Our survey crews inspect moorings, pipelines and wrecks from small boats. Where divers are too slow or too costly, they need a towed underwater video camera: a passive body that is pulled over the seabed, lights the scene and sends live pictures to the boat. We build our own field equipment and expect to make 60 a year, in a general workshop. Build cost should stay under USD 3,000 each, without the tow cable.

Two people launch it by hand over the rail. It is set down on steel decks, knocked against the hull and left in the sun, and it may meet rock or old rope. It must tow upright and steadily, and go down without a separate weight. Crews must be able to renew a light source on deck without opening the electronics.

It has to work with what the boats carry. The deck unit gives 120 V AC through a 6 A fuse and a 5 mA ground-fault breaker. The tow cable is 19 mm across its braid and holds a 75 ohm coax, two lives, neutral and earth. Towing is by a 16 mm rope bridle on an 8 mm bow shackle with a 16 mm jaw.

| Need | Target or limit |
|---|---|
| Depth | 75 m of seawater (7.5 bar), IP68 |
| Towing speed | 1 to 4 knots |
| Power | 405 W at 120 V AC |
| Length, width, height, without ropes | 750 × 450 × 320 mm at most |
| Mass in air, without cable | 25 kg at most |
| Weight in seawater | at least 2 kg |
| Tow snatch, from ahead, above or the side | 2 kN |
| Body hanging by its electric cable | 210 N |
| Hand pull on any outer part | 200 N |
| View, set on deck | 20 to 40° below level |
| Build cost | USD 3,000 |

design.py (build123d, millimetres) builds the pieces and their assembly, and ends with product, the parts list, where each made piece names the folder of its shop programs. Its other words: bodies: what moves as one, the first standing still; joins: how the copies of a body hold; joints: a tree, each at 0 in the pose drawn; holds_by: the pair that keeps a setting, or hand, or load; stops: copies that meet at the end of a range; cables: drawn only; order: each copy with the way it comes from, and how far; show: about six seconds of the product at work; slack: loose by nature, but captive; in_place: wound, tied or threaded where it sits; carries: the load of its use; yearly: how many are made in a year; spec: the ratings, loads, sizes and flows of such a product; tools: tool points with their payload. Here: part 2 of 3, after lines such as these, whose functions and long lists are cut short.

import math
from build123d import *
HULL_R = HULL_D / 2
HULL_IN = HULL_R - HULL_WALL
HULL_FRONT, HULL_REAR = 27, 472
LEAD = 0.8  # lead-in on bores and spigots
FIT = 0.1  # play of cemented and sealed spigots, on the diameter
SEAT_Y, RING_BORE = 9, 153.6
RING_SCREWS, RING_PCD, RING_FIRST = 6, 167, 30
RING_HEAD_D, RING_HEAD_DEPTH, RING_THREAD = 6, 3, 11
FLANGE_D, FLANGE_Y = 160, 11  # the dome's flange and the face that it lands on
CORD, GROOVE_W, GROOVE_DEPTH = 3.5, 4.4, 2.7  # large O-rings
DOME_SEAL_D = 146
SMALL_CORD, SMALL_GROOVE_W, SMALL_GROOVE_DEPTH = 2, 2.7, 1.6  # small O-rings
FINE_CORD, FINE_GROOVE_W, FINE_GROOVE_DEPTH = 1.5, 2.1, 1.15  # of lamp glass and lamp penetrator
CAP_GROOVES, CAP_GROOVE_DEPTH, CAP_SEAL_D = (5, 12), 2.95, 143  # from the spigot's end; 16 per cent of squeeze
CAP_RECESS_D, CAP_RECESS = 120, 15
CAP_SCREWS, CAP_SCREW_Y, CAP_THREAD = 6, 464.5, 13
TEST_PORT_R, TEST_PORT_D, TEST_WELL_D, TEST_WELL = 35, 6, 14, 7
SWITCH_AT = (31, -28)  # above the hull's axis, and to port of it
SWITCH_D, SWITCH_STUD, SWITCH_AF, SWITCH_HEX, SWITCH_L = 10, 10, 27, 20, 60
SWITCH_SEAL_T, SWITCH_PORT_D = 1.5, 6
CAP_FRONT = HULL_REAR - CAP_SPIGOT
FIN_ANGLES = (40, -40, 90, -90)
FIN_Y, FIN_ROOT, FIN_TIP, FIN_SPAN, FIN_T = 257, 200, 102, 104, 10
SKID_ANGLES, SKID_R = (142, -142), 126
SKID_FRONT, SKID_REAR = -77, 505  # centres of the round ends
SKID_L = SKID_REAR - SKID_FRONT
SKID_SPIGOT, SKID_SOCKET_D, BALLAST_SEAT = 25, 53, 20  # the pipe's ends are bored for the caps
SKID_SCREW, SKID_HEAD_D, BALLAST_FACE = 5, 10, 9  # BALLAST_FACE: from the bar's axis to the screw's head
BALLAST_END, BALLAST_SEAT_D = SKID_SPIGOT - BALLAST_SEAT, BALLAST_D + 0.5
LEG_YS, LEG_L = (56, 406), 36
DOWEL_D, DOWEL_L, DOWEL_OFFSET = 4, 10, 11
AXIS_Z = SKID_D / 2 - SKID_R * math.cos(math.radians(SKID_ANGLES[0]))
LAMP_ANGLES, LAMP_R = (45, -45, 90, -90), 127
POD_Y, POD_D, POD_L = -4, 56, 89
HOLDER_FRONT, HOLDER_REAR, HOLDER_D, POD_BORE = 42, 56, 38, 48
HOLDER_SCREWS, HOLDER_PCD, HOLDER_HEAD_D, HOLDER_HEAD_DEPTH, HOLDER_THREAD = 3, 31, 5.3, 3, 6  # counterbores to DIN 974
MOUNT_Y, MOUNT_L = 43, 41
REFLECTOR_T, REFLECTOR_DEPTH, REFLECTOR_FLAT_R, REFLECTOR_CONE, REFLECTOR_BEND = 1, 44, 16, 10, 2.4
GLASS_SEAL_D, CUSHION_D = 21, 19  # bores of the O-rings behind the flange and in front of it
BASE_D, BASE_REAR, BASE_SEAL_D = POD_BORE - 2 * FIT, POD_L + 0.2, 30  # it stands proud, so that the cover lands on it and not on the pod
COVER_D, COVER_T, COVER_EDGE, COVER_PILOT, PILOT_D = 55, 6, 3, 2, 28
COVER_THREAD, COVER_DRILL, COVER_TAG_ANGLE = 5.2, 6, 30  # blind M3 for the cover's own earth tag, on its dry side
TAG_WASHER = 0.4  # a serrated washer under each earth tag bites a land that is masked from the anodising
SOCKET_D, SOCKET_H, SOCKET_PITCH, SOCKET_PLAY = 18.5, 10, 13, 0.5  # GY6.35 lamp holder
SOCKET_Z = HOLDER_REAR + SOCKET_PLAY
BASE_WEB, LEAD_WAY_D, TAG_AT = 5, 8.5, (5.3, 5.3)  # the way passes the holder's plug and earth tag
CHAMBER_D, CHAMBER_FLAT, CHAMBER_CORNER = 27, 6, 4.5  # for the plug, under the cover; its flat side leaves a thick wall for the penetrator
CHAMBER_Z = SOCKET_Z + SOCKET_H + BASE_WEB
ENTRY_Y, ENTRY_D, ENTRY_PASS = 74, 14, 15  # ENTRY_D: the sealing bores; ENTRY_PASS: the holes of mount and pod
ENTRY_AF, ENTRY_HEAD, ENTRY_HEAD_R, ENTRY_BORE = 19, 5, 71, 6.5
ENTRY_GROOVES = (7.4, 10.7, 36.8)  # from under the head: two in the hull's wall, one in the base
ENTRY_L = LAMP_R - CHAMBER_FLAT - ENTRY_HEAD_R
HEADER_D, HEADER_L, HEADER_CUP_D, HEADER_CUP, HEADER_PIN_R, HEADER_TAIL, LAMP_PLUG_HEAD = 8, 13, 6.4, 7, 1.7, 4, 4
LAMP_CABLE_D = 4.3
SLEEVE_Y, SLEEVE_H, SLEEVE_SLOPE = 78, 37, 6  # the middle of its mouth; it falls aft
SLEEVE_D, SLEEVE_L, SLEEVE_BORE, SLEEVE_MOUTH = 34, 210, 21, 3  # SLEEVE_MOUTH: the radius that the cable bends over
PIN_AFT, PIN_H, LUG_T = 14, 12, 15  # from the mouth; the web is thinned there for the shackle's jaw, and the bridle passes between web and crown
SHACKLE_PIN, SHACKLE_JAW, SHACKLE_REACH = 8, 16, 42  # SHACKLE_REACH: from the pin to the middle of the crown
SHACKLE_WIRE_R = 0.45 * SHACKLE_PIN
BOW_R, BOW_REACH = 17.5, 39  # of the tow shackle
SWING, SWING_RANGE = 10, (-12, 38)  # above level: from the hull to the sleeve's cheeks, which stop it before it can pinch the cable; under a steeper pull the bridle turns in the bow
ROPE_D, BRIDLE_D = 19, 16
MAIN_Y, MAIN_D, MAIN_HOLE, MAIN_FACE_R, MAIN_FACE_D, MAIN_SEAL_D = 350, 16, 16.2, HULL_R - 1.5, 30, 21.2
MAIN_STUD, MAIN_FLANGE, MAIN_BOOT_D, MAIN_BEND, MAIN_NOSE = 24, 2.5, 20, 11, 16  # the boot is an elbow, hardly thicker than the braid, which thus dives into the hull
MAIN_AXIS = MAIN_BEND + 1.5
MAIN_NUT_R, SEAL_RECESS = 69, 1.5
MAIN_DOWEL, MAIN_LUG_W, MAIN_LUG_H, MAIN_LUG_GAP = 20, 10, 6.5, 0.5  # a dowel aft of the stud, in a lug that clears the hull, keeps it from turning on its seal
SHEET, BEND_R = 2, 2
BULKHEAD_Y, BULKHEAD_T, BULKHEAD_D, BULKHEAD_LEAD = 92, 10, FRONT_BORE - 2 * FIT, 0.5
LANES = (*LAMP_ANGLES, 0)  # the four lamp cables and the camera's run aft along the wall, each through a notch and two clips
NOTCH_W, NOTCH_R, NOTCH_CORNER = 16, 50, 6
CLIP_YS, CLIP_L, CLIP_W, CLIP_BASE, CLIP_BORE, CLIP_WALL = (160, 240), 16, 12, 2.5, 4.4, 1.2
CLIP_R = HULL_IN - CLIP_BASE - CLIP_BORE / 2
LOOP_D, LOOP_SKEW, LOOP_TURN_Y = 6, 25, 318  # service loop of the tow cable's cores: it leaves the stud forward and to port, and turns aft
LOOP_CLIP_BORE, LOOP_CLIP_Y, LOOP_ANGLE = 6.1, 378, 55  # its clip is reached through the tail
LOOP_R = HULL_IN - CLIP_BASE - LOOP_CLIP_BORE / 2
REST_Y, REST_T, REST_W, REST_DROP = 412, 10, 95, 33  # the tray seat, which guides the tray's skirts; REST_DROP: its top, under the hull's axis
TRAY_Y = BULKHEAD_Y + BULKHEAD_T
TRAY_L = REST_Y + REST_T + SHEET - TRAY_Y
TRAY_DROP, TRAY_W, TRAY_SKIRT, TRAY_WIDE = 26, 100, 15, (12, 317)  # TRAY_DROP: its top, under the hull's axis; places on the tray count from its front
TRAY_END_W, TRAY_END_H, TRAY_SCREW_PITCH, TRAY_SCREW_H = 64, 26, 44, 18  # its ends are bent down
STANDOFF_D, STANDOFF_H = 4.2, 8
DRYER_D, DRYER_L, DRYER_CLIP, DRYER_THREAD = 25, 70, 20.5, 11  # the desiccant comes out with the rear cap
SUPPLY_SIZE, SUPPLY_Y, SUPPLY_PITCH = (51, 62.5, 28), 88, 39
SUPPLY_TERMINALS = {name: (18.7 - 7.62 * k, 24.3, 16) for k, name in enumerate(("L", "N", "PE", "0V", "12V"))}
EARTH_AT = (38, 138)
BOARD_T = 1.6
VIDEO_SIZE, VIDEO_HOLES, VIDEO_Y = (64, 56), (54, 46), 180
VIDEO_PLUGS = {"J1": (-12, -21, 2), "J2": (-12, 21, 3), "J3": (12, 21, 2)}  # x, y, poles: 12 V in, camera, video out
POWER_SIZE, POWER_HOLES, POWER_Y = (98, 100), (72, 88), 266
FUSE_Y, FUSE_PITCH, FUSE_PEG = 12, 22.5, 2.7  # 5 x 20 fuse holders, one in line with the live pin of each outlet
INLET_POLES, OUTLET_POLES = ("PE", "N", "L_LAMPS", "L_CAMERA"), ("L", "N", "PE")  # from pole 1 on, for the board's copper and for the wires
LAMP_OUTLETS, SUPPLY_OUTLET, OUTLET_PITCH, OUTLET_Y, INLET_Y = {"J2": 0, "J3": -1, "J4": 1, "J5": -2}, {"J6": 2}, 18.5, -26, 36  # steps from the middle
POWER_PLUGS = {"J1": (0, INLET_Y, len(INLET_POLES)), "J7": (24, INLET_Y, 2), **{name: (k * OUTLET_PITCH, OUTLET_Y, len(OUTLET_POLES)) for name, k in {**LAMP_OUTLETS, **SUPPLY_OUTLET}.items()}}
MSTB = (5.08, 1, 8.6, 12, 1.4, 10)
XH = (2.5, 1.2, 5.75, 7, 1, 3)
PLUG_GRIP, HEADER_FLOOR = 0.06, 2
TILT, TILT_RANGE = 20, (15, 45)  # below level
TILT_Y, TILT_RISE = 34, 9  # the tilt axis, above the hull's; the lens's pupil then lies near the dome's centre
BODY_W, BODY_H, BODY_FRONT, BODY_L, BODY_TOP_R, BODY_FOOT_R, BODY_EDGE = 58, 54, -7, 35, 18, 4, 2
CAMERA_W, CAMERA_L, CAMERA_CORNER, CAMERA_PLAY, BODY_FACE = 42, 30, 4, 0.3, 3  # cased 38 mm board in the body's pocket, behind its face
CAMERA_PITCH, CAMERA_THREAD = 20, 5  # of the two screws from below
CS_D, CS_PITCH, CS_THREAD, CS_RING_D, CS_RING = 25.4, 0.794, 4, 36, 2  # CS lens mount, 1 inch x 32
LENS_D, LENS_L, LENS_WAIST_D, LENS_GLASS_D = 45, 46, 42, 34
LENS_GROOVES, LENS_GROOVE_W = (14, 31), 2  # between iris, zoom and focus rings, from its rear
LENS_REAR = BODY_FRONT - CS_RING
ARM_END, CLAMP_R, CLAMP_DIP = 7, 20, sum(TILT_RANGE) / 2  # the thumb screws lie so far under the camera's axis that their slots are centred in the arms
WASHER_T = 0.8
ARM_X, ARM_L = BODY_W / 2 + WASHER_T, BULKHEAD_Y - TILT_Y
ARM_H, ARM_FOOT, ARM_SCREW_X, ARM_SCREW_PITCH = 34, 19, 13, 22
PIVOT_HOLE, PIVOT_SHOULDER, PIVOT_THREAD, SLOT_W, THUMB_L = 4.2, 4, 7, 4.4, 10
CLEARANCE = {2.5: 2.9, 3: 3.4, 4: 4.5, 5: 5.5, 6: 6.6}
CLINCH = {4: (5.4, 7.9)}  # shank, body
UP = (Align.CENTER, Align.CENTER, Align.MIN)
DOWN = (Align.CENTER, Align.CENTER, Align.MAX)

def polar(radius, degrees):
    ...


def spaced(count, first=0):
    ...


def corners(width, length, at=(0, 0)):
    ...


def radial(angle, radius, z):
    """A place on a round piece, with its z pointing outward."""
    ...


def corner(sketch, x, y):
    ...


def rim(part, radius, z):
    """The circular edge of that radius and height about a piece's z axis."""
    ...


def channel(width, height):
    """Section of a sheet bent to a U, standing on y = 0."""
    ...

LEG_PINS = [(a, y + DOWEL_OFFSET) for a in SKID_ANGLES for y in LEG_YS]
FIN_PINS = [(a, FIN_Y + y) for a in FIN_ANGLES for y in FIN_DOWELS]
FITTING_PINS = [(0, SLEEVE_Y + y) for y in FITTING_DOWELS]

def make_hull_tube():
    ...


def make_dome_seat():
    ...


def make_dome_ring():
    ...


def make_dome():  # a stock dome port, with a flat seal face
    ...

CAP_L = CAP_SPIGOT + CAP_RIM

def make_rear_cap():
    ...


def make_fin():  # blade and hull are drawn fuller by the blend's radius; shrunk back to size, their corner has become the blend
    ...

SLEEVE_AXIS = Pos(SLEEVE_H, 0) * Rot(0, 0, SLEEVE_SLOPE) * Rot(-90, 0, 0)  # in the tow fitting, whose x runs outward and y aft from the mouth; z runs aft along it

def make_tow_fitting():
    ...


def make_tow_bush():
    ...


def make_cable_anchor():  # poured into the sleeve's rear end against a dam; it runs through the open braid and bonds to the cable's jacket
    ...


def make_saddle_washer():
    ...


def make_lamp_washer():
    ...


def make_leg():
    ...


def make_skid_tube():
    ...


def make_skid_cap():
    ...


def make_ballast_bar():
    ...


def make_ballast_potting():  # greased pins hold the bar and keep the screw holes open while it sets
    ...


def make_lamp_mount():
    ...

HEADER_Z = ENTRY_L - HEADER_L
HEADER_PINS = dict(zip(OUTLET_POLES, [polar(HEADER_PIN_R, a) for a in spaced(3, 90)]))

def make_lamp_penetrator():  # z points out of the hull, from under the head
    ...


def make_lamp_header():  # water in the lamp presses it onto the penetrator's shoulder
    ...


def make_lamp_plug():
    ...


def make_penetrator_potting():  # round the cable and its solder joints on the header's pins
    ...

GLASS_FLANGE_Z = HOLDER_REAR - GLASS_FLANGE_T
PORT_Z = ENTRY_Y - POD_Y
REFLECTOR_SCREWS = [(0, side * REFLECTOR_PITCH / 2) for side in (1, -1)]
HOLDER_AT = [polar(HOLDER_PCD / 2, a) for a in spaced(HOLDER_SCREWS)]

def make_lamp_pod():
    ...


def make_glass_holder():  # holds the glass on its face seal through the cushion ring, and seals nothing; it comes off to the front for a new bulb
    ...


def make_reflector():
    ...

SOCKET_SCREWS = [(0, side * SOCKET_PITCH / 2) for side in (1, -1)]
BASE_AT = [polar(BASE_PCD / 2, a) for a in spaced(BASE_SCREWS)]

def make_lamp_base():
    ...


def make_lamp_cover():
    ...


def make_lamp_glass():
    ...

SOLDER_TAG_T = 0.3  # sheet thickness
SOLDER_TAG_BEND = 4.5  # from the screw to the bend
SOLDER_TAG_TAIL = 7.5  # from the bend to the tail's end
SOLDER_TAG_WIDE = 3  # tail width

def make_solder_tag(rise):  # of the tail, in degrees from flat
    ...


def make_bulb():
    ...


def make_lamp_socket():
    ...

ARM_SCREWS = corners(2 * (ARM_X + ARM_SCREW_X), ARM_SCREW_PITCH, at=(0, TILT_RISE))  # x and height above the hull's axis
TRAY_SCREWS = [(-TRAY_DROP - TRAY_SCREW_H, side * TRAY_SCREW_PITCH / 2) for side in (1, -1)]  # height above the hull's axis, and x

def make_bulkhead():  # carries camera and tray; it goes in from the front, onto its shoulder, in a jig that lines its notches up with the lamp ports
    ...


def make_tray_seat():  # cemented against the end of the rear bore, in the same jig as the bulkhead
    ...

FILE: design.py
def make_cable_clip(bore):  # x points outward from the cable's middle; the foam pad follows the hull's wall
    with BuildPart() as clip:
        with BuildSketch():
            with Locations((bore / 2, 0)):
                Rectangle(CLIP_BASE + 1, CLIP_W, align=(Align.MIN, Align.CENTER))
            with Locations((bore / 2 + CLIP_BASE - HULL_IN, 0)):
                Circle(HULL_IN, mode=Mode.INTERSECT)
            Circle(bore / 2 + CLIP_WALL)
            Circle(bore / 2, mode=Mode.SUBTRACT)
            Rectangle(bore, bore - 2, align=(Align.MAX, Align.CENTER), mode=Mode.SUBTRACT)
        extrude(amount=CLIP_L / 2, both=True)
    return clip.part


STANDOFFS = corners(*VIDEO_HOLES, at=(0, VIDEO_Y)) + corners(*POWER_HOLES, at=(0, POWER_Y))
SUPPLY_SCREWS = [(0, SUPPLY_Y + side * SUPPLY_PITCH / 2) for side in (1, -1)]
TRAY_HOLES = [*[(p, STANDOFF_D) for p in STANDOFFS], *[(p, CLEARANCE[3]) for p in SUPPLY_SCREWS], (EARTH_AT, 4)]
TRAY_END_HOLES = (CLINCH[4][0], CLEARANCE[4])  # front, rear


def make_tray():
    with BuildPart() as tray:
        extrude(Plane.YZ * Pos(TRAY_L / 2, 0) * Rot(0, 0, 180) * channel(TRAY_L, TRAY_END_H), TRAY_END_W / 2, both=True)
        extrude(Plane((0, TRAY_WIDE[0], 0), (1, 0, 0), (0, 1, 0)) * channel(TRAY_W, TRAY_SKIRT), TRAY_WIDE[1] - TRAY_WIDE[0])
        for at, d in TRAY_HOLES:
            with Locations(at):
                Hole(d / 2)
        for y, d in zip((0, TRAY_L), TRAY_END_HOLES):
            with Locations(*[Location((x, y, -TRAY_SCREW_H), (90, 0, 0)) for _, x in TRAY_SCREWS]):
                Hole(d / 2, 2 * SHEET)
    return tray.part


def camera_arm_outline():
    """x runs aft from the tilt axis. The slot's ends stop the camera; it is centred, so one piece serves both sides."""
    half = ARM_H / 2
    points = [(-ARM_END, -ARM_END), (CLAMP_R, -half), (ARM_L, -half), (ARM_L, half), (CLAMP_R, half), (-ARM_END, ARM_END)]
    swing = TILT_RANGE[1] - CLAMP_DIP - math.degrees((SLOT_W - 4) / 2 / CLAMP_R)
    with BuildSketch() as outline:
        Polygon(*points, align=None)
        fillet([corner(outline, *points[k]) for k in (0, 1, 4, 5)], ARM_END - 1)
        Circle(PIVOT_HOLE / 2, mode=Mode.SUBTRACT)
        SlotArc(Edge.make_circle(CLAMP_R, start_angle=-swing, end_angle=swing), SLOT_W, mode=Mode.SUBTRACT)
    return outline.sketch


def make_camera_arm():  # its inner face lies on x = 0, and its foot points outward
    with BuildPart() as arm:
        extrude(Pos(2 * ARM_FOOT, ARM_L) * Rot(0, 0, 180) * channel(4 * ARM_FOOT, ARM_L + ARM_END), ARM_H / 2, both=True)
        extrude(Plane.YZ * camera_arm_outline(), ARM_FOOT, dir=(1, 0, 0), mode=Mode.INTERSECT)
        with Locations(*[Location((ARM_SCREW_X, ARM_L, side * ARM_SCREW_PITCH / 2), (90, 0, 0)) for side in (1, -1)]):
            Hole(CLEARANCE[3] / 2, 2 * SHEET)
    return arm.part


CAMERA_FRONT = BODY_FRONT + BODY_FACE
CAMERA_REAR, BODY_REAR = CAMERA_FRONT + CAMERA_L, BODY_FRONT + BODY_L
CAMERA_SCREWS = [(side * CAMERA_PITCH / 2, CAMERA_FRONT + CAMERA_L / 2) for side in (1, -1)]  # x and z
BODY_HOLE, BODY_FLOOR = CS_RING_D + 2 * CAMERA_PLAY, (BODY_H - CAMERA_W) / 2
CLAMP_AT = polar(CLAMP_R, -CLAMP_DIP)  # aft of the tilt axis, and below it
BODY_WALL = (BODY_W - CAMERA_W) / 2 - CAMERA_PLAY
BODY_THREADS = [(side, -up, aft, d) for side in (1, -1) for (aft, up), d in (((0, 0), 3), (CLAMP_AT, 4))]  # side, y, z and size, for pivots and thumb screws


def camera_body_outline():
    """y points down."""
    with BuildSketch() as outline:
        Rectangle(BODY_W, BODY_H)
        top, foot = outline.vertices().group_by(Axis.Y)
        fillet(top, BODY_TOP_R)
        fillet([corner(outline, v.X, v.Y) for v in foot], BODY_FOOT_R)
    return outline.sketch


def camera_section(play=0):
    """With play it is the pocket, on whose floor the camera lies."""
    with BuildSketch() as section:
        with Locations((0, -play)):
            RectangleRounded(CAMERA_W + 2 * play, CAMERA_W + 2 * play, CAMERA_CORNER + play)
    return section.sketch


def make_camera_body():  # along z, from the tilt axis aft; the camera goes in from the rear, and sheds its heat into it
    with BuildPart() as body:
        extrude(Pos(0, 0, BODY_FRONT) * camera_body_outline(), BODY_L)
        fillet(body.edges().group_by(Axis.Z)[0] + body.edges().group_by(Axis.Z)[-1], BODY_EDGE)
        extrude(Pos(0, 0, CAMERA_FRONT) * camera_section(CAMERA_PLAY), BODY_L, mode=Mode.SUBTRACT)
        chamfer(body.faces().sort_by(Axis.Z)[-1].inner_wires()[0].edges(), LEAD)
        Hole(BODY_HOLE / 2)
        with Locations(*[Location((x, BODY_H / 2, z), (90, 0, 0)) for x, z in CAMERA_SCREWS]):
            Hole(CLEARANCE[2.5] / 2, BODY_FLOOR + 1)
        for side, y, z, d in BODY_THREADS:
            with Locations(Location((side * BODY_W / 2, y, z), (0, 90, 0))):
                Hole(d / 2, BODY_WALL + 1)
    return body.part


def make_camera():
    with BuildPart() as camera:
        extrude(Pos(0, 0, CAMERA_FRONT) * camera_section(), CAMERA_L)
        with Locations((0, 0, LENS_REAR)):
            Cylinder(CS_RING_D / 2, CS_RING + BODY_FACE, align=UP)
            Hole(CS_D / 2, CS_THREAD + 1)
        with Locations(*[Location((x, CAMERA_W / 2, z), (90, 0, 0)) for x, z in CAMERA_SCREWS]):
            Hole(2.5 / 2, CAMERA_THREAD)
    return camera.part


def make_lens():
    front, glass = LENS_REAR - LENS_L, LENS_GLASS_D / 2
    with BuildPart() as lens:
        with BuildSketch(Plane.XZ):
            with BuildLine():
                Polyline((0, front + 1), (0, LENS_REAR + CS_THREAD), (CS_D / 2, LENS_REAR + CS_THREAD), (CS_D / 2, LENS_REAR), (LENS_D / 2, LENS_REAR), (LENS_D / 2, front),
                         (LENS_WAIST_D / 2, front), (glass, front + 5))
                TangentArc((0, front + 1), (glass, front + 5), tangent=(1, 0))  # the front element
            make_face()
            with Locations(*[(LENS_D / 2, LENS_REAR - z) for z in LENS_GROOVES]):
                Rectangle(LENS_D - LENS_WAIST_D, LENS_GROOVE_W, mode=Mode.SUBTRACT)
        revolve(axis=Axis.Z)
        chamfer(rim(lens, LENS_D / 2, front) + rim(lens, LENS_D / 2, LENS_REAR), 0.5)
    return lens.part


def pins(kind, poles):
    return [((k - (poles - 1) / 2) * kind[0], 0) for k in range(poles)]


def make_board(size, holes, plugs, kind, pegs=()):
    with BuildPart() as board:
        with BuildSketch():
            RectangleRounded(*size, 2)
            with Locations(*corners(*holes)):
                Circle(3.2 / 2, mode=Mode.SUBTRACT)
            with Locations(*[(x + dx, y) for x, y, poles in plugs.values() for dx, _ in pins(kind, poles)]):
                Circle(kind[4] / 2, mode=Mode.SUBTRACT)
            for at in pegs:
                with Locations(at):
                    Circle(FUSE_PEG / 2, mode=Mode.SUBTRACT)
        extrude(amount=BOARD_T)
    return board.part


def make_video_board():
    return make_board(VIDEO_SIZE, VIDEO_HOLES, VIDEO_PLUGS, XH)


def make_power_board():
    pegs = [(x + pins(MSTB, poles)[OUTLET_POLES.index("L")][0], FUSE_Y - FUSE_PITCH / 2) for x, y, poles in POWER_PLUGS.values() if y == OUTLET_Y]
    return make_board(POWER_SIZE, POWER_HOLES, POWER_PLUGS, MSTB, pegs)


def plug_section(kind, poles, grip=0):
    """Two cut corners key the plug."""
    with BuildSketch() as section:
        Rectangle(poles * kind[0], kind[2] - 2 + grip)
        chamfer(section.vertices().group_by(Axis.Y)[0], 1)
    return section.sketch


def make_header(kind, poles):
    pitch, wall, width, height, hole, _ = kind
    with BuildPart() as header:
        Box(poles * pitch + 2 * wall, width, height, align=UP)
        extrude(Pos(0, 0, HEADER_FLOOR) * plug_section(kind, poles), height, mode=Mode.SUBTRACT)
        with Locations(*[(x, y, -3.4) for x, y in pins(kind, poles)]):
            Cylinder(hole / 2 - 0.1, height + 2, align=UP)
    return header.part


def make_plug(kind, poles):
    pitch, _, width, height, _, top = kind
    with BuildPart() as plug:
        extrude(Pos(0, 0, HEADER_FLOOR) * plug_section(kind, poles, PLUG_GRIP), height - HEADER_FLOOR)
        with Locations((0, 0, height)):
            Box(poles * pitch, width, top, align=UP)
        with Locations(*[(x, y, height + top) for x, y in pins(kind, poles)]):
            Hole(0.4 * pitch)  # cavity of the contact
    return plug.part


def make_supply():
    width, length, height = SUPPLY_SIZE
    with BuildPart() as supply:
        Box(width, length, 1.5, align=UP)
        with Locations((0, -7)):
            Box(width, length - 14, height, align=UP)
        with Locations((0, -7, height)), GridLocations(8, 8, 4, 4):
            Hole(2.5, 2)  # vents
        for x, y, z in SUPPLY_TERMINALS.values():
            with Locations((x, y - 1)):
                Box(7.62, 12, z - 1, align=UP)
            with Locations((x, y, z - 1)):
                Cylinder(2.7, 2.5, align=UP)
        with Locations(*[(x, y - SUPPLY_Y) for x, y in SUPPLY_SCREWS]):
            Hole(3 / 2, 4)
    return supply.part


def make_dryer():
    with BuildPart() as dryer:
        Cylinder(DRYER_D / 2, DRYER_L)
        fillet(dryer.edges().filter_by(GeomType.CIRCLE), 2)
    return dryer.part


def make_p_clip():
    band = 1.4
    with BuildPart() as clip:
        with BuildSketch(Plane.YZ):
            Rectangle(DRYER_CLIP + 6, 2 * band, align=Align.MIN)
            with Locations((0, DRYER_D / 2 + band)):
                Circle(DRYER_D / 2 + band)
                Circle(DRYER_D / 2, mode=Mode.SUBTRACT)
        extrude(amount=6, both=True)
        with Locations((0, DRYER_CLIP)):
            Hole(5.3 / 2)
    return clip.part


def make_ring_terminal():
    with BuildPart() as terminal:
        with BuildSketch():
            Circle(4)
            Rectangle(2.8, 8, align=(Align.CENTER, Align.MIN))
            Circle(4.3 / 2, mode=Mode.SUBTRACT)
        extrude(amount=WASHER_T)
        with Locations(Location((0, 6.5, 1.7), (-90, 0, 0))):
            Cylinder(2, 10, align=UP)
            Cylinder(1.1, 10, align=UP, mode=Mode.SUBTRACT)
    return terminal.part


# ---------------------------------------------------------------- rigging and standard parts

def make_main_penetrator():  # z points out of the hull, x forward
    with BuildPart() as entry:
        with BuildSketch(Plane.XY.offset(HULL_R - MAIN_FACE_R + MAIN_LUG_GAP)), Locations((-MAIN_DOWEL / 2 - 2, 0)):
            SlotCenterToCenter(MAIN_DOWEL - 4, MAIN_LUG_W)
        extrude(amount=MAIN_LUG_H)
        fillet(entry.edges().group_by(Axis.Z)[-1], 4)
        with BuildLine(Plane.XZ) as path:
            FilletPolyline((0, 0), (0, MAIN_AXIS), (MAIN_NOSE, MAIN_AXIS), radius=MAIN_BEND)
        with BuildSketch():
            Circle(MAIN_BOOT_D / 2)
        sweep(path=path.line)
        Cylinder(MAIN_FACE_D / 2 - 1, MAIN_FLANGE, align=UP)
        with Locations((-MAIN_DOWEL, 0, HULL_R - MAIN_FACE_R)):
            Hole(DOWEL_D / 2 + FIT, DOWEL_L / 2 + MAIN_LUG_GAP)
        Cylinder(MAIN_D / 2, MAIN_STUD, align=DOWN)
        with Locations((0, 0, -MAIN_STUD)):
            Hole(5, 8)
    return entry.part


SHACKLE_EYE_X = (SHACKLE_JAW + SHACKLE_PIN) / 2


def make_shackle(bow_r, reach):  # the pin lies along x, the crown toward -y
    centre = reach - bow_r
    lean = math.degrees(math.asin(bow_r / math.hypot(SHACKLE_EYE_X, centre)) - math.atan2(SHACKLE_EYE_X, centre))
    with BuildPart() as shackle:
        with BuildLine() as path:
            crown = CenterArc((0, -centre), bow_r, 180 - lean, 180 + 2 * lean)
            Line((-SHACKLE_EYE_X, 0), crown @ 0)
            Line(crown @ 1, (SHACKLE_EYE_X, 0))
        with BuildSketch(Plane((-SHACKLE_EYE_X, 0, 0), z_dir=crown % 0)):
            Circle(SHACKLE_WIRE_R)
        sweep(path=path.line)
        with Locations(*[Location((side * SHACKLE_EYE_X, 0, 0), (0, 90, 0)) for side in (1, -1)]):
            Cylinder(SHACKLE_PIN, SHACKLE_PIN)
        with Locations(Rot(0, 90, 0)):
            Hole(SHACKLE_PIN / 2)
        with Locations(Location((SHACKLE_EYE_X + SHACKLE_PIN / 2, 0, 0), (0, 90, 0))):
            Cylinder(6.2, SHACKLE_PIN, align=UP, mode=Mode.SUBTRACT)  # seat of the pin's collar
    return shackle.part


def make_shackle_pin():
    half = SHACKLE_JAW / 2 + SHACKLE_PIN
    with BuildPart() as pin:
        Cylinder(SHACKLE_PIN / 2, 2 * half, rotation=(0, 90, 0))
        with Locations(Location((half, 0, 0), (0, 90, 0))):
            Cylinder(6, 2.5, align=UP)
        with Locations((half + 8, 0, 0)):
            Cylinder(6.5, 4)
            Hole(2)  # for the locking wire
    return pin.part


def make_o_ring(bore, cord):
    with BuildPart() as ring:
        Torus((bore + cord) / 2, cord / 2)
    return ring.part


def hexagon_socket(top, flats, depth):
    with BuildSketch(Plane.XY.offset(top)) as socket:
        RegularPolygon(flats / 2, 6, major_radius=False)
    extrude(socket.sketch, -depth, mode=Mode.SUBTRACT)


def make_cap_screw(d, length):
    head, key = {2.5: (4.5, 2), 3: (5.5, 2.5), 4: (7, 3), 5: (8.5, 4), 6: (10, 5)}[d]
    with BuildPart() as screw:
        Cylinder(head / 2, d, align=UP)
        Cylinder(d / 2, length, align=DOWN)
        chamfer(rim(screw, head / 2, d) + rim(screw, d / 2, -length), d / 10)
        hexagon_socket(d, key, 0.55 * d)
    return screw.part


def make_countersunk_screw(d, length):
    with BuildPart() as screw:
        Cone(d / 2, 1.12 * d, 0.62 * d, align=DOWN)
        Cylinder(d / 2, length, align=DOWN)
        hexagon_socket(0, d / 2 + 0.5, 0.44 * d)
    return screw.part


def make_test_plug():  # ISO 7045: the pan head covers the whole steel ring of the bonded seal
    head, height, crown, length = 12, 4.6, 2.5, 16
    with BuildPart() as plug:
        Cylinder(head / 2, height, align=UP)
        Cylinder(TEST_PORT_D / 2, length, align=DOWN)
        fillet(rim(plug, head / 2, height), crown)
        chamfer(rim(plug, TEST_PORT_D / 2, -length), TEST_PORT_D / 10)
        with BuildSketch(Plane.XY.offset(height)):  # cross recess
            Rectangle(6.5, 1.2)
            Rectangle(1.2, 6.5)
        extrude(amount=-3, mode=Mode.SUBTRACT)
    return plug.part


def make_pressure_switch():  # z points into the hull, from the face that lies on the seal
    with BuildPart() as switch:
        with BuildSketch():
            RegularPolygon(SWITCH_AF / 2, 6, major_radius=False)
        extrude(amount=SWITCH_HEX)
        Cylinder(SWITCH_AF / 2 - 1, SWITCH_L, align=UP)
        Cylinder(SWITCH_D / 2, SWITCH_STUD, align=DOWN)
        with Locations((0, 0, -SWITCH_STUD)):
            Hole(1.5, 6)
    return switch.part


def make_pivot_screw():
    with BuildPart() as screw:
        Cylinder(3.5, 3, align=UP)
        Cylinder(2, PIVOT_SHOULDER, align=DOWN)
        Cylinder(1.5, PIVOT_SHOULDER + PIVOT_THREAD, align=DOWN)
        hexagon_socket(3, 2, 2)
    return screw.part


def make_thumb_screw():
    with BuildPart() as screw:
        Cylinder(8, 3.5, align=UP)
        chamfer(screw.edges().filter_by(GeomType.CIRCLE), 0.4)
        Cylinder(2, THUMB_L, align=DOWN)
    return screw.part


def make_washer(bore, outside, height):
    with BuildPart() as washer:
        Cylinder(outside / 2, height, align=UP)
        Hole(bore / 2)
    return washer.part


def make_pin(d, length):
    with BuildPart() as pin:
        Cylinder(d / 2, length, align=UP)
        chamfer(pin.edges().sort_by(Axis.Z)[-1], 0.4)
    return pin.part


def make_nut(d, flats, height):
    with BuildPart() as nut:
        with BuildSketch():
            RegularPolygon(flats / 2, 6, major_radius=False)
            Circle(d / 2, mode=Mode.SUBTRACT)
        extrude(amount=height)
    return nut.part


def make_clinch_nut(d):
    with BuildPart() as nut:
        Cylinder(CLINCH[d][1] / 2, 2, align=UP)
        Cylinder(CLINCH[d][0] / 2, 0.9, align=DOWN)
        Hole(d / 2)
    return nut.part


# ---------------------------------------------------------------- places

HULL_AXIS = Location(Plane((0, 0, AXIS_Z), x_dir=(0, 0, 1), z_dir=(0, 1, 0)))
FLIP = Rot(180, 0, 0)


def along(y, angle=0, radius=0):
    """A place with its z aft and its x outward from the hull's axis."""
    return HULL_AXIS * Rot(0, 0, angle) * Pos(radius, 0, y)


def outward(y, angle, radius):
    return HULL_AXIS * radial(angle, radius, y)


def way(place):
    return list(Plane(place).z_dir)


LAMPS = [along(POD_Y, a, LAMP_R) for a in LAMP_ANGLES]
ENTRIES = [outward(ENTRY_Y, a, ENTRY_HEAD_R) for a in LAMP_ANGLES]
DRYER = along(CAP_FRONT + CAP_RECESS) * FLIP * Rot(0, 0, 90)
TRAY = Pos(0, TRAY_Y, AXIS_Z - TRAY_DROP)
VIDEO = TRAY * Pos(0, VIDEO_Y, STANDOFF_H - SHEET)
POWER = TRAY * Pos(0, POWER_Y, STANDOFF_H - SHEET)
SUPPLY = TRAY * Pos(0, SUPPLY_Y, 0)
EARTH = TRAY * Pos(*EARTH_AT, 0)
TILT_AXIS = Pos(0, TILT_Y, AXIS_Z + TILT_RISE)
TILTED = TILT_AXIS * Rot(TILT, 0, 0)
CAMERA = TILTED * Rot(-90, 0, 0)
SIDES = [Rot(0, 90, 0), Rot(0, -90, 0)]
TOW_PIN = Pos(0, SLEEVE_Y + PIN_AFT, AXIS_Z + HULL_R + PIN_H) * Rot(-SWING, 0, 0) * Rot(0, 180, 0)
MAIN = outward(MAIN_Y, 0, MAIN_FACE_R)
SWITCH = along(CAP_FRONT + CAP_RECESS - SWITCH_SEAL_T) * Pos(*SWITCH_AT) * FLIP
FITTING = along(SLEEVE_Y, 0, HULL_R) * Rot(90, 0, 0)
SLEEVE = FITTING * SLEEVE_AXIS
BASE_EARTH = Pos(*TAG_AT, CHAMBER_Z) * Rot(0, 0, 90)  # the two earth points of a lamp
COVER_EARTH = Pos(0, 0, BASE_REAR - COVER_PILOT) * Rot(0, 0, COVER_TAG_ANGLE) * FLIP
LINE_PIN = Location(Plane((144, 298, 204), x_dir=(2, 5, 1), z_dir=(2, -1, 1)))  # the shackle between bridle and tow line


def connectors(board, plugs, poles):
    return [board * Pos(x, y, BOARD_T) for x, y, n in plugs.values() if n == poles]


if __name__ == "__main__":
    fin, leg, skid_tube, skid_cap, ballast, potting = make_fin(), make_leg(), make_skid_tube(), make_skid_cap(), make_ballast_bar(), make_ballast_potting()
    mount, entry, pod, reflector, base = make_lamp_mount(), make_lamp_penetrator(), make_lamp_pod(), make_reflector(), make_lamp_base()
    glass, bulb, socket, shackle_pin = make_lamp_glass(), make_bulb(), make_lamp_socket(), make_shackle_pin()
    holder, cover, clip, washer, dowel = make_glass_holder(), make_lamp_cover(), make_cable_clip(CLIP_BORE), make_washer(4.3, 9, WASHER_T), make_pin(DOWEL_D, DOWEL_L)
    earth_points = [lamp * point for lamp in LAMPS for point in (BASE_EARTH, COVER_EARTH)]
    tray_screws = [place * Pos(x, y) for place in (along(BULKHEAD_Y) * FLIP, along(TRAY_Y + TRAY_L)) for x, y in TRAY_SCREWS]
    assembly = Compound(children=[
        along(HULL_FRONT) * make_hull_tube(),  # Hull tube-1
        along(SEAT_Y) * make_dome_seat(),  # Dome seat-1
        along(FLANGE_Y + GROOVE_DEPTH / 2) * make_o_ring(DOME_SEAL_D, CORD),  # Dome O-ring-1
        along(FLANGE_Y) * FLIP * make_dome(),  # Dome-1
        along(0) * make_dome_ring(),  # Dome ring-1
        *[along(RING_HEAD_DEPTH, a, RING_PCD / 2) * FLIP * make_cap_screw(3, 16) for a in spaced(RING_SCREWS, RING_FIRST)],  # Ring screw
        along(CAP_FRONT) * make_rear_cap(),  # Rear cap-1
        *[along(CAP_FRONT + z) * make_o_ring(CAP_SEAL_D, CORD) for z in CAP_GROOVES],  # Cap O-ring
        *[outward(CAP_SCREW_Y, a, HULL_R) * make_countersunk_screw(4, 20) for a in spaced(CAP_SCREWS)],  # Cap screw
        along(CAP_FRONT + CAP_L - TEST_WELL, 0, TEST_PORT_R) * make_washer(6.7, 11, 1),  # Test plug seal-1
        along(CAP_FRONT + CAP_L - TEST_WELL + 1, 0, TEST_PORT_R) * make_test_plug(),  # Test plug-1
        SWITCH * Pos(0, 0, -SWITCH_SEAL_T) * make_washer(10.7, 16, SWITCH_SEAL_T),  # Switch seal-1
        SWITCH * make_pressure_switch(),  # Pressure switch-1
        *[along(FIN_Y, a, HULL_R) * Rot(90, 0, 0) * fin for a in FIN_ANGLES],  # Fin
        *[outward(y, a, HULL_R - DOWEL_L / 2) * dowel for a, y in FIN_PINS],  # Fin dowel
        FITTING * make_tow_fitting(),  # Tow fitting-1
        *[outward(y, a, HULL_R - DOWEL_L / 2) * dowel for a, y in FITTING_PINS],  # Fitting dowel
        TOW_PIN * SIDES[0] * Pos(0, 0, -LUG_T / 2) * make_tow_bush(),  # Tow bush-1
        TOW_PIN * make_shackle(BOW_R, BOW_REACH),  # Tow shackle-1
        TOW_PIN * shackle_pin,  # Tow shackle pin-1
        LINE_PIN * make_shackle(SHACKLE_EYE_X, SHACKLE_REACH),  # Line shackle-1
        LINE_PIN * shackle_pin,  # Line shackle pin-1
        SLEEVE * Pos(0, 0, SLEEVE_L) * make_cable_anchor(),  # Cable anchor-1
        outward(MAIN_Y + MAIN_DOWEL, 0, HULL_R - DOWEL_L / 2) * dowel,  # Main dowel-1
        MAIN * make_main_penetrator(),  # Main penetrator-1
        MAIN * Pos(0, 0, -SEAL_RECESS / 2) * make_o_ring(MAIN_D, SMALL_CORD),  # Main O-ring-1
        along(MAIN_Y, 0, MAIN_NUT_R) * make_saddle_washer(),  # Saddle washer-1
        outward(MAIN_Y, 0, MAIN_NUT_R) * FLIP * make_nut(MAIN_D, 24, 8),  # Main nut-1

        *[along(y, a, HULL_R) * leg for a in SKID_ANGLES for y in LEG_YS],  # Leg
        *[outward(y, a, HULL_R - DOWEL_L / 2) * dowel for a, y in LEG_PINS],  # Leg dowel
        *[along(SKID_FRONT, a, SKID_R) * skid_tube for a in SKID_ANGLES],  # Skid tube
        *[along(y, a, SKID_R) * turn * skid_cap for a in SKID_ANGLES for y, turn in ((SKID_FRONT, Rot()), (SKID_REAR, FLIP))],  # Skid cap
        *[along(SKID_FRONT + BALLAST_END, a, SKID_R) * ballast for a in SKID_ANGLES],  # Ballast bar
        *[along(SKID_FRONT + SKID_SPIGOT, a, SKID_R) * potting for a in SKID_ANGLES],  # Ballast potting
        *[outward(y, a, SKID_R + BALLAST_FACE) * make_cap_screw(SKID_SCREW, 50) for a in SKID_ANGLES for y in LEG_YS],  # Skid screw
        *[place * entry for place in ENTRIES],  # Lamp penetrator
        *[place * Pos(0, 0, z) * make_o_ring(11.5, FINE_CORD) for place in ENTRIES for z in ENTRY_GROOVES],  # Penetrator O-ring
        *[along(ENTRY_Y, a, ENTRY_HEAD_R) * make_lamp_washer() for a in LAMP_ANGLES],  # Lamp washer
        *[place * Pos(0, 0, HEADER_Z) * make_lamp_header() for place in ENTRIES],  # Lamp header
        *[place * Pos(0, 0, HEADER_Z) * make_penetrator_potting() for place in ENTRIES],  # Penetrator potting
        *[place * Pos(0, 0, ENTRY_L) * make_lamp_plug() for place in ENTRIES],  # Lamp plug
        *[along(MOUNT_Y, a, HULL_R) * mount for a in LAMP_ANGLES],  # Lamp mount
        *[lamp * pod for lamp in LAMPS],  # Lamp pod
        *[lamp * holder for lamp in LAMPS],  # Glass holder
        *[lamp * Pos(x, y, HOLDER_FRONT + HOLDER_HEAD_DEPTH) * FLIP * make_cap_screw(2.5, 16) for lamp in LAMPS for x, y in HOLDER_AT],  # Holder screw
        *[lamp * Pos(0, 0, HOLDER_FRONT) * FLIP * reflector for lamp in LAMPS],  # Reflector
        *[lamp * Pos(x, y, HOLDER_FRONT - REFLECTOR_T) * FLIP * make_cap_screw(2.5, 6) for lamp in LAMPS for x, y in REFLECTOR_SCREWS],  # Reflector screw
        *[lamp * Pos(0, 0, HOLDER_REAR + FINE_GROOVE_DEPTH / 2) * make_o_ring(GLASS_SEAL_D, FINE_CORD) for lamp in LAMPS],  # Glass O-ring
        *[lamp * glass for lamp in LAMPS],  # Lamp glass
        *[lamp * Pos(0, 0, GLASS_FLANGE_Z - SMALL_GROOVE_DEPTH / 2) * make_o_ring(CUSHION_D, SMALL_CORD) for lamp in LAMPS],  # Cushion ring
        *[lamp * base for lamp in LAMPS],  # Lamp base
        *[lamp * Pos(0, 0, BASE_REAR - SMALL_GROOVE_DEPTH / 2) * make_o_ring(BASE_SEAL_D, SMALL_CORD) for lamp in LAMPS],  # Base O-ring
        *[lamp * Pos(0, 0, BASE_REAR) * cover for lamp in LAMPS],  # Lamp cover
        *[lamp * Pos(x, y, BASE_REAR + COVER_T) * make_countersunk_screw(3, 12) for lamp in LAMPS for x, y in BASE_AT],  # Base screw
        *[place * make_washer(3.2, 6, TAG_WASHER) for place in earth_points],  # Tag washer
        *[lamp * BASE_EARTH * Pos(0, 0, TAG_WASHER) * make_solder_tag(90) for lamp in LAMPS],  # Earth tag
        *[lamp * COVER_EARTH * Pos(0, 0, TAG_WASHER) * make_solder_tag(0) for lamp in LAMPS],  # Cover tag
        *[place * Pos(0, 0, TAG_WASHER + SOLDER_TAG_T) * make_cap_screw(3, 5) for place in earth_points],  # Tag screw
        *[lamp * Pos(0, 0, SOCKET_Z) * socket for lamp in LAMPS],  # Lamp socket
        *[lamp * Pos(x, y, SOCKET_Z + SOCKET_H / 2) * FLIP * make_cap_screw(2.5, 10) for lamp in LAMPS for x, y in SOCKET_SCREWS],  # Socket screw
        *[lamp * Pos(0, 0, SOCKET_Z) * bulb for lamp in LAMPS],  # Bulb
        TRAY * make_tray(),  # Tray-1
        along(BULKHEAD_Y) * make_bulkhead(),  # Bulkhead-1
        along(REST_Y) * make_tray_seat(),  # Tray seat-1
        *[along(y, a, CLIP_R) * clip for a in LANES for y in CLIP_YS],  # Cable clip
        along(LOOP_CLIP_Y, LOOP_ANGLE, LOOP_R) * make_cable_clip(LOOP_CLIP_BORE),  # Loop clip-1
        *[along(TRAY_Y + SHEET) * Pos(x, y) * make_clinch_nut(4) for x, y in TRAY_SCREWS],  # Tray nut
        *[place * washer for place in tray_screws],  # Tray washer
        *[place * Pos(0, 0, WASHER_T) * make_cap_screw(4, 16) for place in tray_screws],  # Tray screw
        *[TRAY * Pos(x, y, -SHEET) * make_washer(3, STANDOFF_D, STANDOFF_H) for x, y in STANDOFFS],  # Standoff
        *[TRAY * Pos(x, y, STANDOFF_H - SHEET + BOARD_T) * make_cap_screw(3, 8) for x, y in STANDOFFS],  # Board screw
        VIDEO * make_video_board(),  # Video board-1
        *[place * make_header(XH, 2) for place in connectors(VIDEO, VIDEO_PLUGS, 2)],  # Signal header
        *[place * make_plug(XH, 2) for place in connectors(VIDEO, VIDEO_PLUGS, 2)],  # Signal plug
        *[place * make_header(XH, 3) for place in connectors(VIDEO, VIDEO_PLUGS, 3)],  # Camera header
        *[place * make_plug(XH, 3) for place in connectors(VIDEO, VIDEO_PLUGS, 3)],  # Camera plug
        POWER * make_power_board(),  # Power board-1
        *[place * make_header(MSTB, 3) for place in connectors(POWER, POWER_PLUGS, 3)],  # Outlet header
        *[place * make_plug(MSTB, 3) for place in connectors(POWER, POWER_PLUGS, 3)],  # Outlet plug
        *[place * make_header(MSTB, 4) for place in connectors(POWER, POWER_PLUGS, 4)],  # Inlet header
        *[place * make_plug(MSTB, 4) for place in connectors(POWER, POWER_PLUGS, 4)],  # Inlet plug
        *[place * make_header(MSTB, 2) for place in connectors(POWER, POWER_PLUGS, 2)],  # Switch header
        *[place * make_plug(MSTB, 2) for place in connectors(POWER, POWER_PLUGS, 2)],  # Switch plug
        SUPPLY * make_supply(),  # Camera supply-1
        *[TRAY * Pos(x, y, -SHEET) * FLIP * make_cap_screw(3, 5) for x, y in SUPPLY_SCREWS],  # Supply screw
        EARTH * Pos(0, 0, -SHEET) * make_pin(4, 12),  # Earth stud-1
        EARTH * washer,  # Earth washer-1
        *[EARTH * Pos(0, 0, k * WASHER_T) * Rot(0, 0, a) * make_ring_terminal() for k, a in ((1, 0), (2, 90))],  # Earth terminal
        EARTH * Pos(0, 0, 3 * WASHER_T) * make_nut(4, 7, 5),  # Earth nut-1
        DRYER * Pos(0, 0, DRYER_D / 2 + 1.4) * SIDES[0] * make_dryer(),  # Desiccant-1
        DRYER * make_p_clip(),  # Desiccant clip-1
        DRYER * Pos(0, DRYER_CLIP, 2.8) * make_cap_screw(5, 12),  # Clip screw-1
        *[TILT_AXIS * Rot(0, a, 0) * Pos(ARM_X, 0, 0) * make_camera_arm() for a in (0, 180)],  # Camera arm
        *[along(BULKHEAD_Y - SHEET) * Pos(z, x) * FLIP * make_cap_screw(3, 8) for x, z in ARM_SCREWS],  # Arm screw
        CAMERA * make_camera_body(),  # Camera body-1
        CAMERA * make_camera(),  # Camera-1
        CAMERA * make_lens(),  # Lens-1
        *[CAMERA * Pos(x, BODY_H / 2, z) * Rot(-90, 0, 0) * make_cap_screw(2.5, 10) for x, z in CAMERA_SCREWS],  # Camera screw
        *[TILTED * Pos(0, *at) * side * Pos(0, 0, BODY_W / 2) * washer for at in ((0, 0), CLAMP_AT) for side in SIDES],  # Friction washer
        *[TILTED * side * Pos(0, 0, BODY_W / 2 + PIVOT_SHOULDER) * make_pivot_screw() for side in SIDES],  # Pivot screw
        *[TILTED * Pos(0, *CLAMP_AT) * side * Pos(0, 0, ARM_X + SHEET) * make_thumb_screw() for side in SIDES],  # Thumb screw
    ])


# ---------------------------------------------------------------- wiring and ropes

AFT, FORE, ABOVE, BELOW = (0, 1, 0), (0, -1, 0), (0, 0, 1), (0, 0, -1)


def via(place, point, direction, body="hull"):
    """A point and heading of a cable, given in a place's own coordinates."""
    at = (place * Pos(*point)).position
    return [body, list(at), list(((place * Pos(Vector(point) + Vector(direction))).position - at).normalized())]


def rope(*points):
    """Points that a rope passes smoothly."""
    at = [Vector(p[1] if isinstance(p, list) else p) for p in points]
    heading = lambda k: ((at[min(k + 1, len(at) - 1)] - at[k]).normalized() if k < len(at) - 1 else Vector()) + ((at[k] - at[k - 1]).normalized() if k else Vector())
    return [p if isinstance(p, list) else ["hull", list(p), list(heading(k).normalized())] for k, p in enumerate(points)]


def cable(d, finish, *points):
    return {"d": d, "finish": finish, "through": list(points)}


COLOURS = {"L": "brown plastic", "L_LAMPS": "brown plastic", "L_CAMERA": "black plastic", "N": "blue plastic", "PE": "green plastic"}
INWARD, OUTWARD = (-1, 0, 0), (1, 0, 0)


def pole(board, plugs, kind, name, number):
    """The foot of one contact of a plug, on its header's pin."""
    x, y, poles = plugs[name]
    return board * Pos(x + pins(kind, poles)[number - 1][0], y, BOARD_T + HEADER_FLOOR)


def outlet(name, conductor):
    return pole(POWER, POWER_PLUGS, MSTB, name, OUTLET_POLES.index(conductor) + 1)


def down(place, coming, rise, bend=10):
    """A cable that comes level, along the given heading, and turns down over a place."""
    return [via(place, Vector(0, 0, rise) - Vector(coming) * bend, coming), via(place, (0, 0, rise - bend), BELOW)]


def into(foot, coming, rise):
    return [*down(foot, coming, rise), via(foot, (0, 0, 0), BELOW)]


def cores(d, end, kind, feet):
    """From the end of a sheath into the poles of its plug."""
    top = kind[3] + kind[5] - HEADER_FLOOR
    return [cable(d, colour, via(end, (0, 0, 0), BELOW), via(foot, (0, 0, top), BELOW), via(foot, (0, 0, 0), BELOW)) for colour, foot in feet]


def clipped(angle):
    return [via(along(y + side * CLIP_L / 2, angle, CLIP_R), (0, 0, 0), ABOVE) for y in CLIP_YS for side in (-1, 1)]


def lamp_cable(k, name):
    """Three cores in a sheath: from the header's pins out of the penetrator, through the bulkhead's notch and the clips, to its outlet."""
    bend, lane, head = 3 * LAMP_CABLE_D, along(0, LAMP_ANGLES[k]), ENTRY_HEAD_R - ENTRY_HEAD
    end = POWER * Pos(*POWER_PLUGS[name][:2], 38)
    return [cable(LAMP_CABLE_D, "black rubber", via(ENTRIES[k], (0, 0, HEADER_Z - HEADER_TAIL), BELOW), via(ENTRIES[k], (0, 0, -ENTRY_HEAD), BELOW),
                  via(lane, (head - bend, 0, ENTRY_Y + bend), ABOVE), via(lane, (head - bend, 0, TRAY_Y), ABOVE), *clipped(LAMP_ANGLES[k]), *down(end, AFT, bend, bend)),
            *cores(1.3, end, MSTB, [(COLOURS[c], outlet(name, c)) for c in OUTLET_POLES])]


TAG_EYE = SOLDER_TAG_TAIL - SOLDER_TAG_WIDE / 2  # from a tag's bend


def lamp_leads(k):
    """The lamp holder's two leads make a loop of slack in the chamber on their way to the plug; its third pole goes to the earth tag."""
    lamp, plug, bend = LAMPS[k], ENTRIES[k] * Pos(0, 0, ENTRY_L), 4.5

    def loop(x, first, last):
        return [via(lamp, (x, 0, SOCKET_Z + SOCKET_H), ABOVE), via(lamp, (x, 0, CHAMBER_Z - 1), ABOVE), via(lamp, (x, -bend - 1, first), FORE),
                via(lamp, (x + bend, -2 * bend - 1, (first + last) / 2), OUTWARD), via(lamp, (x + 2 * bend, -bend - 1, last), AFT)]

    tag = [via(lamp, (TAG_AT[0], TAG_AT[1] + SOLDER_TAG_BEND, CHAMBER_Z + TAG_WASHER + TAG_EYE), FORE)]
    ways = {"L": (loop(0.8, PORT_Z - 1, PORT_Z + 3), 4), "N": (loop(-0.8, PORT_Z - 3, PORT_Z), 4), "PE": (tag, 2)}
    return [cable(1.3, COLOURS[c], *start, *[via(plug, (*HEADER_PINS[c], z), BELOW) for z in (LAMP_PLUG_HEAD + straight, 0)]) for c, (start, straight) in ways.items()]


def cover_lead(lamp):
    """From the base's earth tag once round the chamber to the cover's: the cover can be laid aside, and stays earthed."""
    level, right, left = BASE_REAR - COVER_PILOT - 2.6, SOLDER_TAG_BEND + TAG_EYE, 1.5 - CHAMBER_FLAT
    return cable(1.3, COLOURS["PE"], via(lamp * BASE_EARTH, (SOLDER_TAG_BEND, 0, TAG_WASHER + TAG_EYE), ABOVE), via(lamp, (0, 9, level), INWARD), via(lamp, (left, 3, level), FORE),
                 via(lamp, (left, -3, level), FORE), via(lamp, (2, -right, level), OUTWARD), via(lamp, (right, -2, level), AFT),
                 via(lamp * COVER_EARTH, (right, 0, TAG_WASHER + SOLDER_TAG_T), (0, -1, -0.5)))


def from_stud(x):
    """Out of the main penetrator, so far to port of its axis."""
    return [via(MAIN, (0, x, z - MAIN_STUD), BELOW) for z in (4, 0)]


def inlet_loop():
    """The tow cable's four cores, in a sleeve, make a service loop along the port wall: out of its clip it is long enough to wire the inlet plug behind the tail."""
    bend, end, wall = 3 * LOOP_D, POWER * Pos(*POWER_PLUGS["J1"][:2], 38), along(0, LOOP_ANGLE, LOOP_R).position
    leave, turn = MAIN * Pos(0, 2, -MAIN_STUD - bend) * Rot(0, 0, LOOP_SKEW), Pos(wall.X - bend, LOOP_TURN_Y, wall.Z)
    return [cable(LOOP_D, "black plastic", *from_stud(2), via(leave, (bend, 0, 0), OUTWARD), *[via(turn * Rot(0, 0, a), (-bend, 0, 0), FORE) for a in (LOOP_SKEW, 90, 180)],
                  *[via(Pos(wall), (0, LOOP_CLIP_Y + side * CLIP_L / 2, 0), AFT) for side in (-1, 1)], via(end, (wall.X - bend, 0, bend), INWARD), *down(end, INWARD, bend, bend)),
            *cores(2.2, end, MSTB, [(COLOURS[c], pole(POWER, POWER_PLUGS, MSTB, "J1", n)) for n, c in enumerate(INLET_POLES, 1)])]


def switch_lead():
    """From the pressure switch to its plug, in a loop of slack that lets the rear cap be drawn off."""
    bend, end = 15, POWER * Pos(*POWER_PLUGS["J7"][:2], 32)
    return [cable(5, "black rubber", *[via(SWITCH, (0, 0, SWITCH_L + z), ABOVE) for z in (0, 18.5)], via(end, (-37, -46, 19), OUTWARD), via(end, (-bend, -46, bend), OUTWARD),
                  via(end, (0, bend - 46, bend), AFT), *down(end, AFT, bend, bend)),
            *cores(2.2, end, MSTB, [(COLOURS["L_LAMPS"], pole(POWER, POWER_PLUGS, MSTB, "J7", n)) for n in (1, 2)])]


def supply_wire(terminal, colour, *onward):
    return cable(1.6, colour, *[via(SUPPLY, Vector(SUPPLY_TERMINALS[terminal]) + (0, y, 0), AFT) for y in (2, 8)], *onward)


def video_pole(name, number):
    return pole(VIDEO, VIDEO_PLUGS, XH, name, number)


COAX_END, CAMERA_END = [VIDEO * Pos(*VIDEO_PLUGS[name][:2], 22) for name in ("J3", "J2")]  # their cores part here
WIRES = [
    *[wire for k, name in enumerate(LAMP_OUTLETS) for wire in (*lamp_leads(k), cover_lead(LAMPS[k]), *lamp_cable(k, name))],
    *inlet_loop(), *switch_lead(),
    cable(2.6, "black rubber", *from_stud(-3), via(MAIN, (18, -8, -MAIN_STUD - 26), (2, 0, -2)), *into(COAX_END * Rot(0, 0, 45), FORE, 14)),
    *cores(1.2, COAX_END, XH, [(colour, video_pole("J3", n)) for n, colour in enumerate(("white plastic", "black plastic"), 1)]),
    *[supply_wire(c, COLOURS[c], via(outlet("J6", c), (0, -70, rise), AFT), *into(outlet("J6", c), AFT, rise)) for c, rise in (("L", 28), ("N", 32))],
    cable(1.6, COLOURS["PE"], via(EARTH, (0, 14, 2.5), AFT), via(EARTH, (0, 24, 2.5), AFT), *into(outlet("J6", "PE"), AFT, 30)),
    supply_wire("PE", COLOURS["PE"], via(EARTH, (-20, 0, 3.3), OUTWARD), via(EARTH, (-14, 0, 3.3), OUTWARD)),
    supply_wire("0V", "black plastic", *into(video_pole("J1", 2), AFT, 20)), supply_wire("12V", "red plastic", *into(video_pole("J1", 1), AFT, 20)),
    cable(3.5, "black rubber", via(TILTED, (0, CAMERA_REAR, 0), AFT, "camera"), via(TILTED, (0, BODY_REAR + 2, 0), AFT, "camera"), via(along(BULKHEAD_Y - 2), (NOTCH_R + 10, 0, 0), ABOVE),
          via(along(TRAY_Y), (NOTCH_R + 10, 0, 0), ABOVE), *clipped(0), via(CAMERA_END, (0, 0, 10), BELOW), via(CAMERA_END, (0, 0, 0), BELOW)),
    *cores(1.2, CAMERA_END, XH, [(colour, video_pole("J2", n)) for n, colour in enumerate(("red plastic", "black plastic", "yellow plastic"), 1)]),
]


def locking_wire(pin, leg_x, reach, body):
    """Through the eye of a shackle's pin and round its leg, so far from the pin."""
    eye = via(pin, (SHACKLE_JAW / 2 + 2 * SHACKLE_PIN, 0, 0), ABOVE, body)
    return cable(0.8, "stainless steel", eye, *[via(pin * Pos(leg_x, -reach, 0) * Rot(0, -a, 0), (SHACKLE_PIN / 2, 0, 0), ABOVE, body) for a in (90, 180, 270)], eye)


ROPE = "#e6d54a plastic"
ON_PIN, ON_BOW = SHACKLE_PIN / 2 + BRIDLE_D / 2, SHACKLE_WIRE_R + BRIDLE_D / 2  # a rope's middle, from that of the pin or bow that it lies on
IN_BOW = via(TOW_PIN, (-5, ON_BOW - BOW_REACH + 1.5, 0), BELOW, "shackle")


def round_bow(side):
    """The bridle passes over (-1) and under (1) the port side of the tow shackle's bow."""
    return via(TOW_PIN, (-BOW_R, BOW_R - BOW_REACH, side * (ON_BOW - 1)), (side, -0.5 * side, 0), "shackle")


ROPES = [
    # The cable runs in a hollow braid: out of the penetrator in an easy bend, through its anchor in the sleeve, and in a slack loop to the splice. The tow shackle lifts the loop as it rises.
    cable(ROPE_D, ROPE, *rope(via(MAIN, (MAIN_NOSE, 0, MAIN_AXIS), (1, 0, 0)), via(SLEEVE, (0, 0, SLEEVE_L), BELOW), via(SLEEVE, (0, 0, 8), BELOW),
                              ["shackle", [22, 46, 261], [3, -2, 1]], ["shackle", [64, 36, 266], [1, 0, 0]], (108, 42, 254), (130, 72, 223), (131, 122, 195), (119, 195, 177), (116, 270, 166), (139, 305, 157), (170, 314, 148),
                              (195, 322, 149), (228, 328, 141), (261, 333, 126), (285, 338, 110), (316, 342, 95), (358, 354, 72), (413, 382, 37), (475, 400, 10))),
    # The splice's short leg takes the pull to the line shackle.
    cable(BRIDLE_D, ROPE, *rope(via(LINE_PIN, (0, -SHACKLE_REACH, 0), FORE, "line shackle"), (177, 314, 159),
                                (193, 326, 153), (224, 336, 147), (265, 342, 130), (284, 344, 114), (318, 352, 101), (361, 368, 79), (408, 396, 48), (469, 420, 14))),
    # The bridle: a strop from the tow shackle round the line shackle's pin and back, and a spare tail with a stopper knot.
    cable(BRIDLE_D, ROPE, *rope(IN_BOW, round_bow(-1), (36, 90, 243), (47, 126, 249), (60, 172, 252), (80, 226, 249), (109, 265, 229),
                                via(LINE_PIN, (0, 0, ON_PIN), FORE), via(LINE_PIN, (0, -ON_PIN, 0), BELOW, "line shackle"), via(LINE_PIN, (0, 0, -ON_PIN), AFT),
                                (108, 268, 214), (80, 240, 228), (58, 186, 231), (45, 142, 229), (38, 98, 221), round_bow(1), IN_BOW)),
    cable(ROPE_D + 2, ROPE, *rope(via(LINE_PIN, (4, 10, -4), AFT), (121, 305, 230), (114, 307, 244), (102, 304, 258), (82, 308, 266), (64, 316, 272), (52, 326, 277),
                                  (36, 334, 272), (34, 324, 260), (46, 312, 266), (56, 322, 280))),
    locking_wire(TOW_PIN, SHACKLE_EYE_X + 3, 9, "shackle"), locking_wire(LINE_PIN, SHACKLE_EYE_X, 13, "line shackle"),
    cable(26, "black rubber", *rope((114, 307, 244), (102, 304, 258))), cable(26, "black rubber", *rope((82, 308, 266), (64, 316, 272))),
    cable(22, "black plastic", *rope((165, 313, 149), (169, 314, 148))),
    cable(27, "black plastic", *rope((185, 322, 153), (191, 323, 152))), cable(28, "#1e96dc plastic", *rope((192, 323, 152), (199, 325, 150))),
    cable(18, "white plastic", *rope((259, 339, 133), (271, 341, 125))), cable(27, "black plastic", *rope((282, 341, 114), (287, 342, 110))),
]

# ---------------------------------------------------------------- product

YELLOW, LIGHT_GREY, STAINLESS = "#efdc1e paint", "#c4c2c8 paint", "stainless steel 316"


def made(folder, material, finish, **more):
    return {"folder": folder, "material": material, "finish": finish, **more}


def bought(name, material=STAINLESS, finish="stainless steel", **more):
    return {"bought": name, "material": material, "finish": finish, **more}


def o_ring(size, rubber="rubber NBR"):
    return bought(f"ORING {size}", rubber, "black rubber")


def thread(male, d, pitch, start, end):
    return {"male": male, "d": d, "pitch": pitch, "from": list(start), "to": list(end)}


def copies(name, first, last=None):
    return [f"{name}-{k}" for k in (range(1, first + 1) if last is None else range(first, last + 1))]


def put(names, source, travel):
    return {"put": [names] if isinstance(names, str) else names, "from": list(source), "travel": travel}


def out(angle):
    return way(outward(0, angle, 0))


def lamp_steps(n):
    pair, three = lambda name: copies(name, 2 * n - 1, 2 * n), lambda name: copies(name, 3 * n - 2, 3 * n)
    side = Vector(out(LAMP_ANGLES[n - 1]))
    return [
        # The plug and both earth tags are on the lamp holder's leads, and pass the base's way into the chamber.
        {"group": f"lamp base {n}", "steps": [{"put": [f"Lamp base-{n}"]}, put(f"Lamp socket-{n}", FORE, 20), put(pair("Socket screw"), FORE, 25)]},
        # The cable is soldered to the header and potted on the bench; its outlet plug goes on once the penetrator is screwed home.
        {"group": f"penetrator {n}", "steps": [{"put": [f"Lamp penetrator-{n}"]}, put(f"Lamp header-{n}", side, 20), {"put": [f"Penetrator potting-{n}"], "in_place": "poured"},
                                                put(f"Lamp washer-{n}", side, 55), put(three("Penetrator O-ring"), side, 50)]},
        put(f"@lamp base {n}", AFT, 40), {"put": [f"@penetrator {n}"], "path": [list(side * -58), [0, -100, 0]]},
        {"put": [f"Lamp plug-{n}"], "path": [list(side * 8), [0, 20, 0]]}, put(f"Tag washer-{2 * n - 1}", AFT, 20), put(f"Earth tag-{n}", AFT, 20), put(f"Tag screw-{2 * n - 1}", AFT, 25),
        # The cover's earth lead passes through the O-ring, and its tag is screwed on with the cover held beside the lamp.
        {"group": f"cover {n}", "steps": [{"put": [f"Lamp cover-{n}"]}, put(f"Tag washer-{2 * n}", FORE, 10), put(f"Cover tag-{n}", FORE, 10), put(f"Tag screw-{2 * n}", FORE, 10)]},
        put(f"Base O-ring-{n}", AFT, 10), put(f"@cover {n}", AFT, 15), put(three("Base screw"), AFT, 15),
        # From here on it is also the way to change a bulb, from the front and in sight.
        put(f"Glass O-ring-{n}", FORE, 60), put(f"Bulb-{n}", FORE, 70),
        {"group": f"glass {n}", "steps": [{"put": [f"Glass holder-{n}"]}, put(f"Cushion ring-{n}", AFT, 10), put(f"Lamp glass-{n}", AFT, 50)]},
        put(f"@glass {n}", FORE, 60), put(three("Holder screw"), FORE, 65), put(f"Reflector-{n}", FORE, 50), put(pair("Reflector screw"), FORE, 55)]


def skid_steps(n):
    side = out(SKID_ANGLES[n - 1])
    return [{"group": f"skid {n}", "steps": [{"put": [f"Skid tube-{n}"]}, put(f"Skid cap-{2 * n - 1}", FORE, 30), put(f"Ballast bar-{n}", AFT, SKID_L),
                                              {"put": [f"Ballast potting-{n}"], "in_place": "poured"}, put(f"Skid cap-{2 * n}", AFT, 30)]},
            put(f"@skid {n}", side, 40), put(copies("Skid screw", 2 * n - 1, 2 * n), side, 75)]


PORT, STARBOARD = (1, 0, 0), (-1, 0, 0)
LENS_WAY = -Vector(way(CAMERA))
TOW_SHACKLE = "bow shackle 8 mm with screw pin, stainless"
LINE_SHACKLE = "D shackle 8 mm with screw pin, stainless"
SHACKLE_THREAD = ((-SHACKLE_JAW / 2, 0, 0), (-SHACKLE_JAW / 2 - SHACKLE_PIN, 0, 0))
HEADERS = {"Signal": ("Video board-1", 2), "Camera": ("Video board-1", 1), "Outlet": ("Power board-1", 5), "Inlet": ("Power board-1", 1), "Switch": ("Power board-1", 1)}
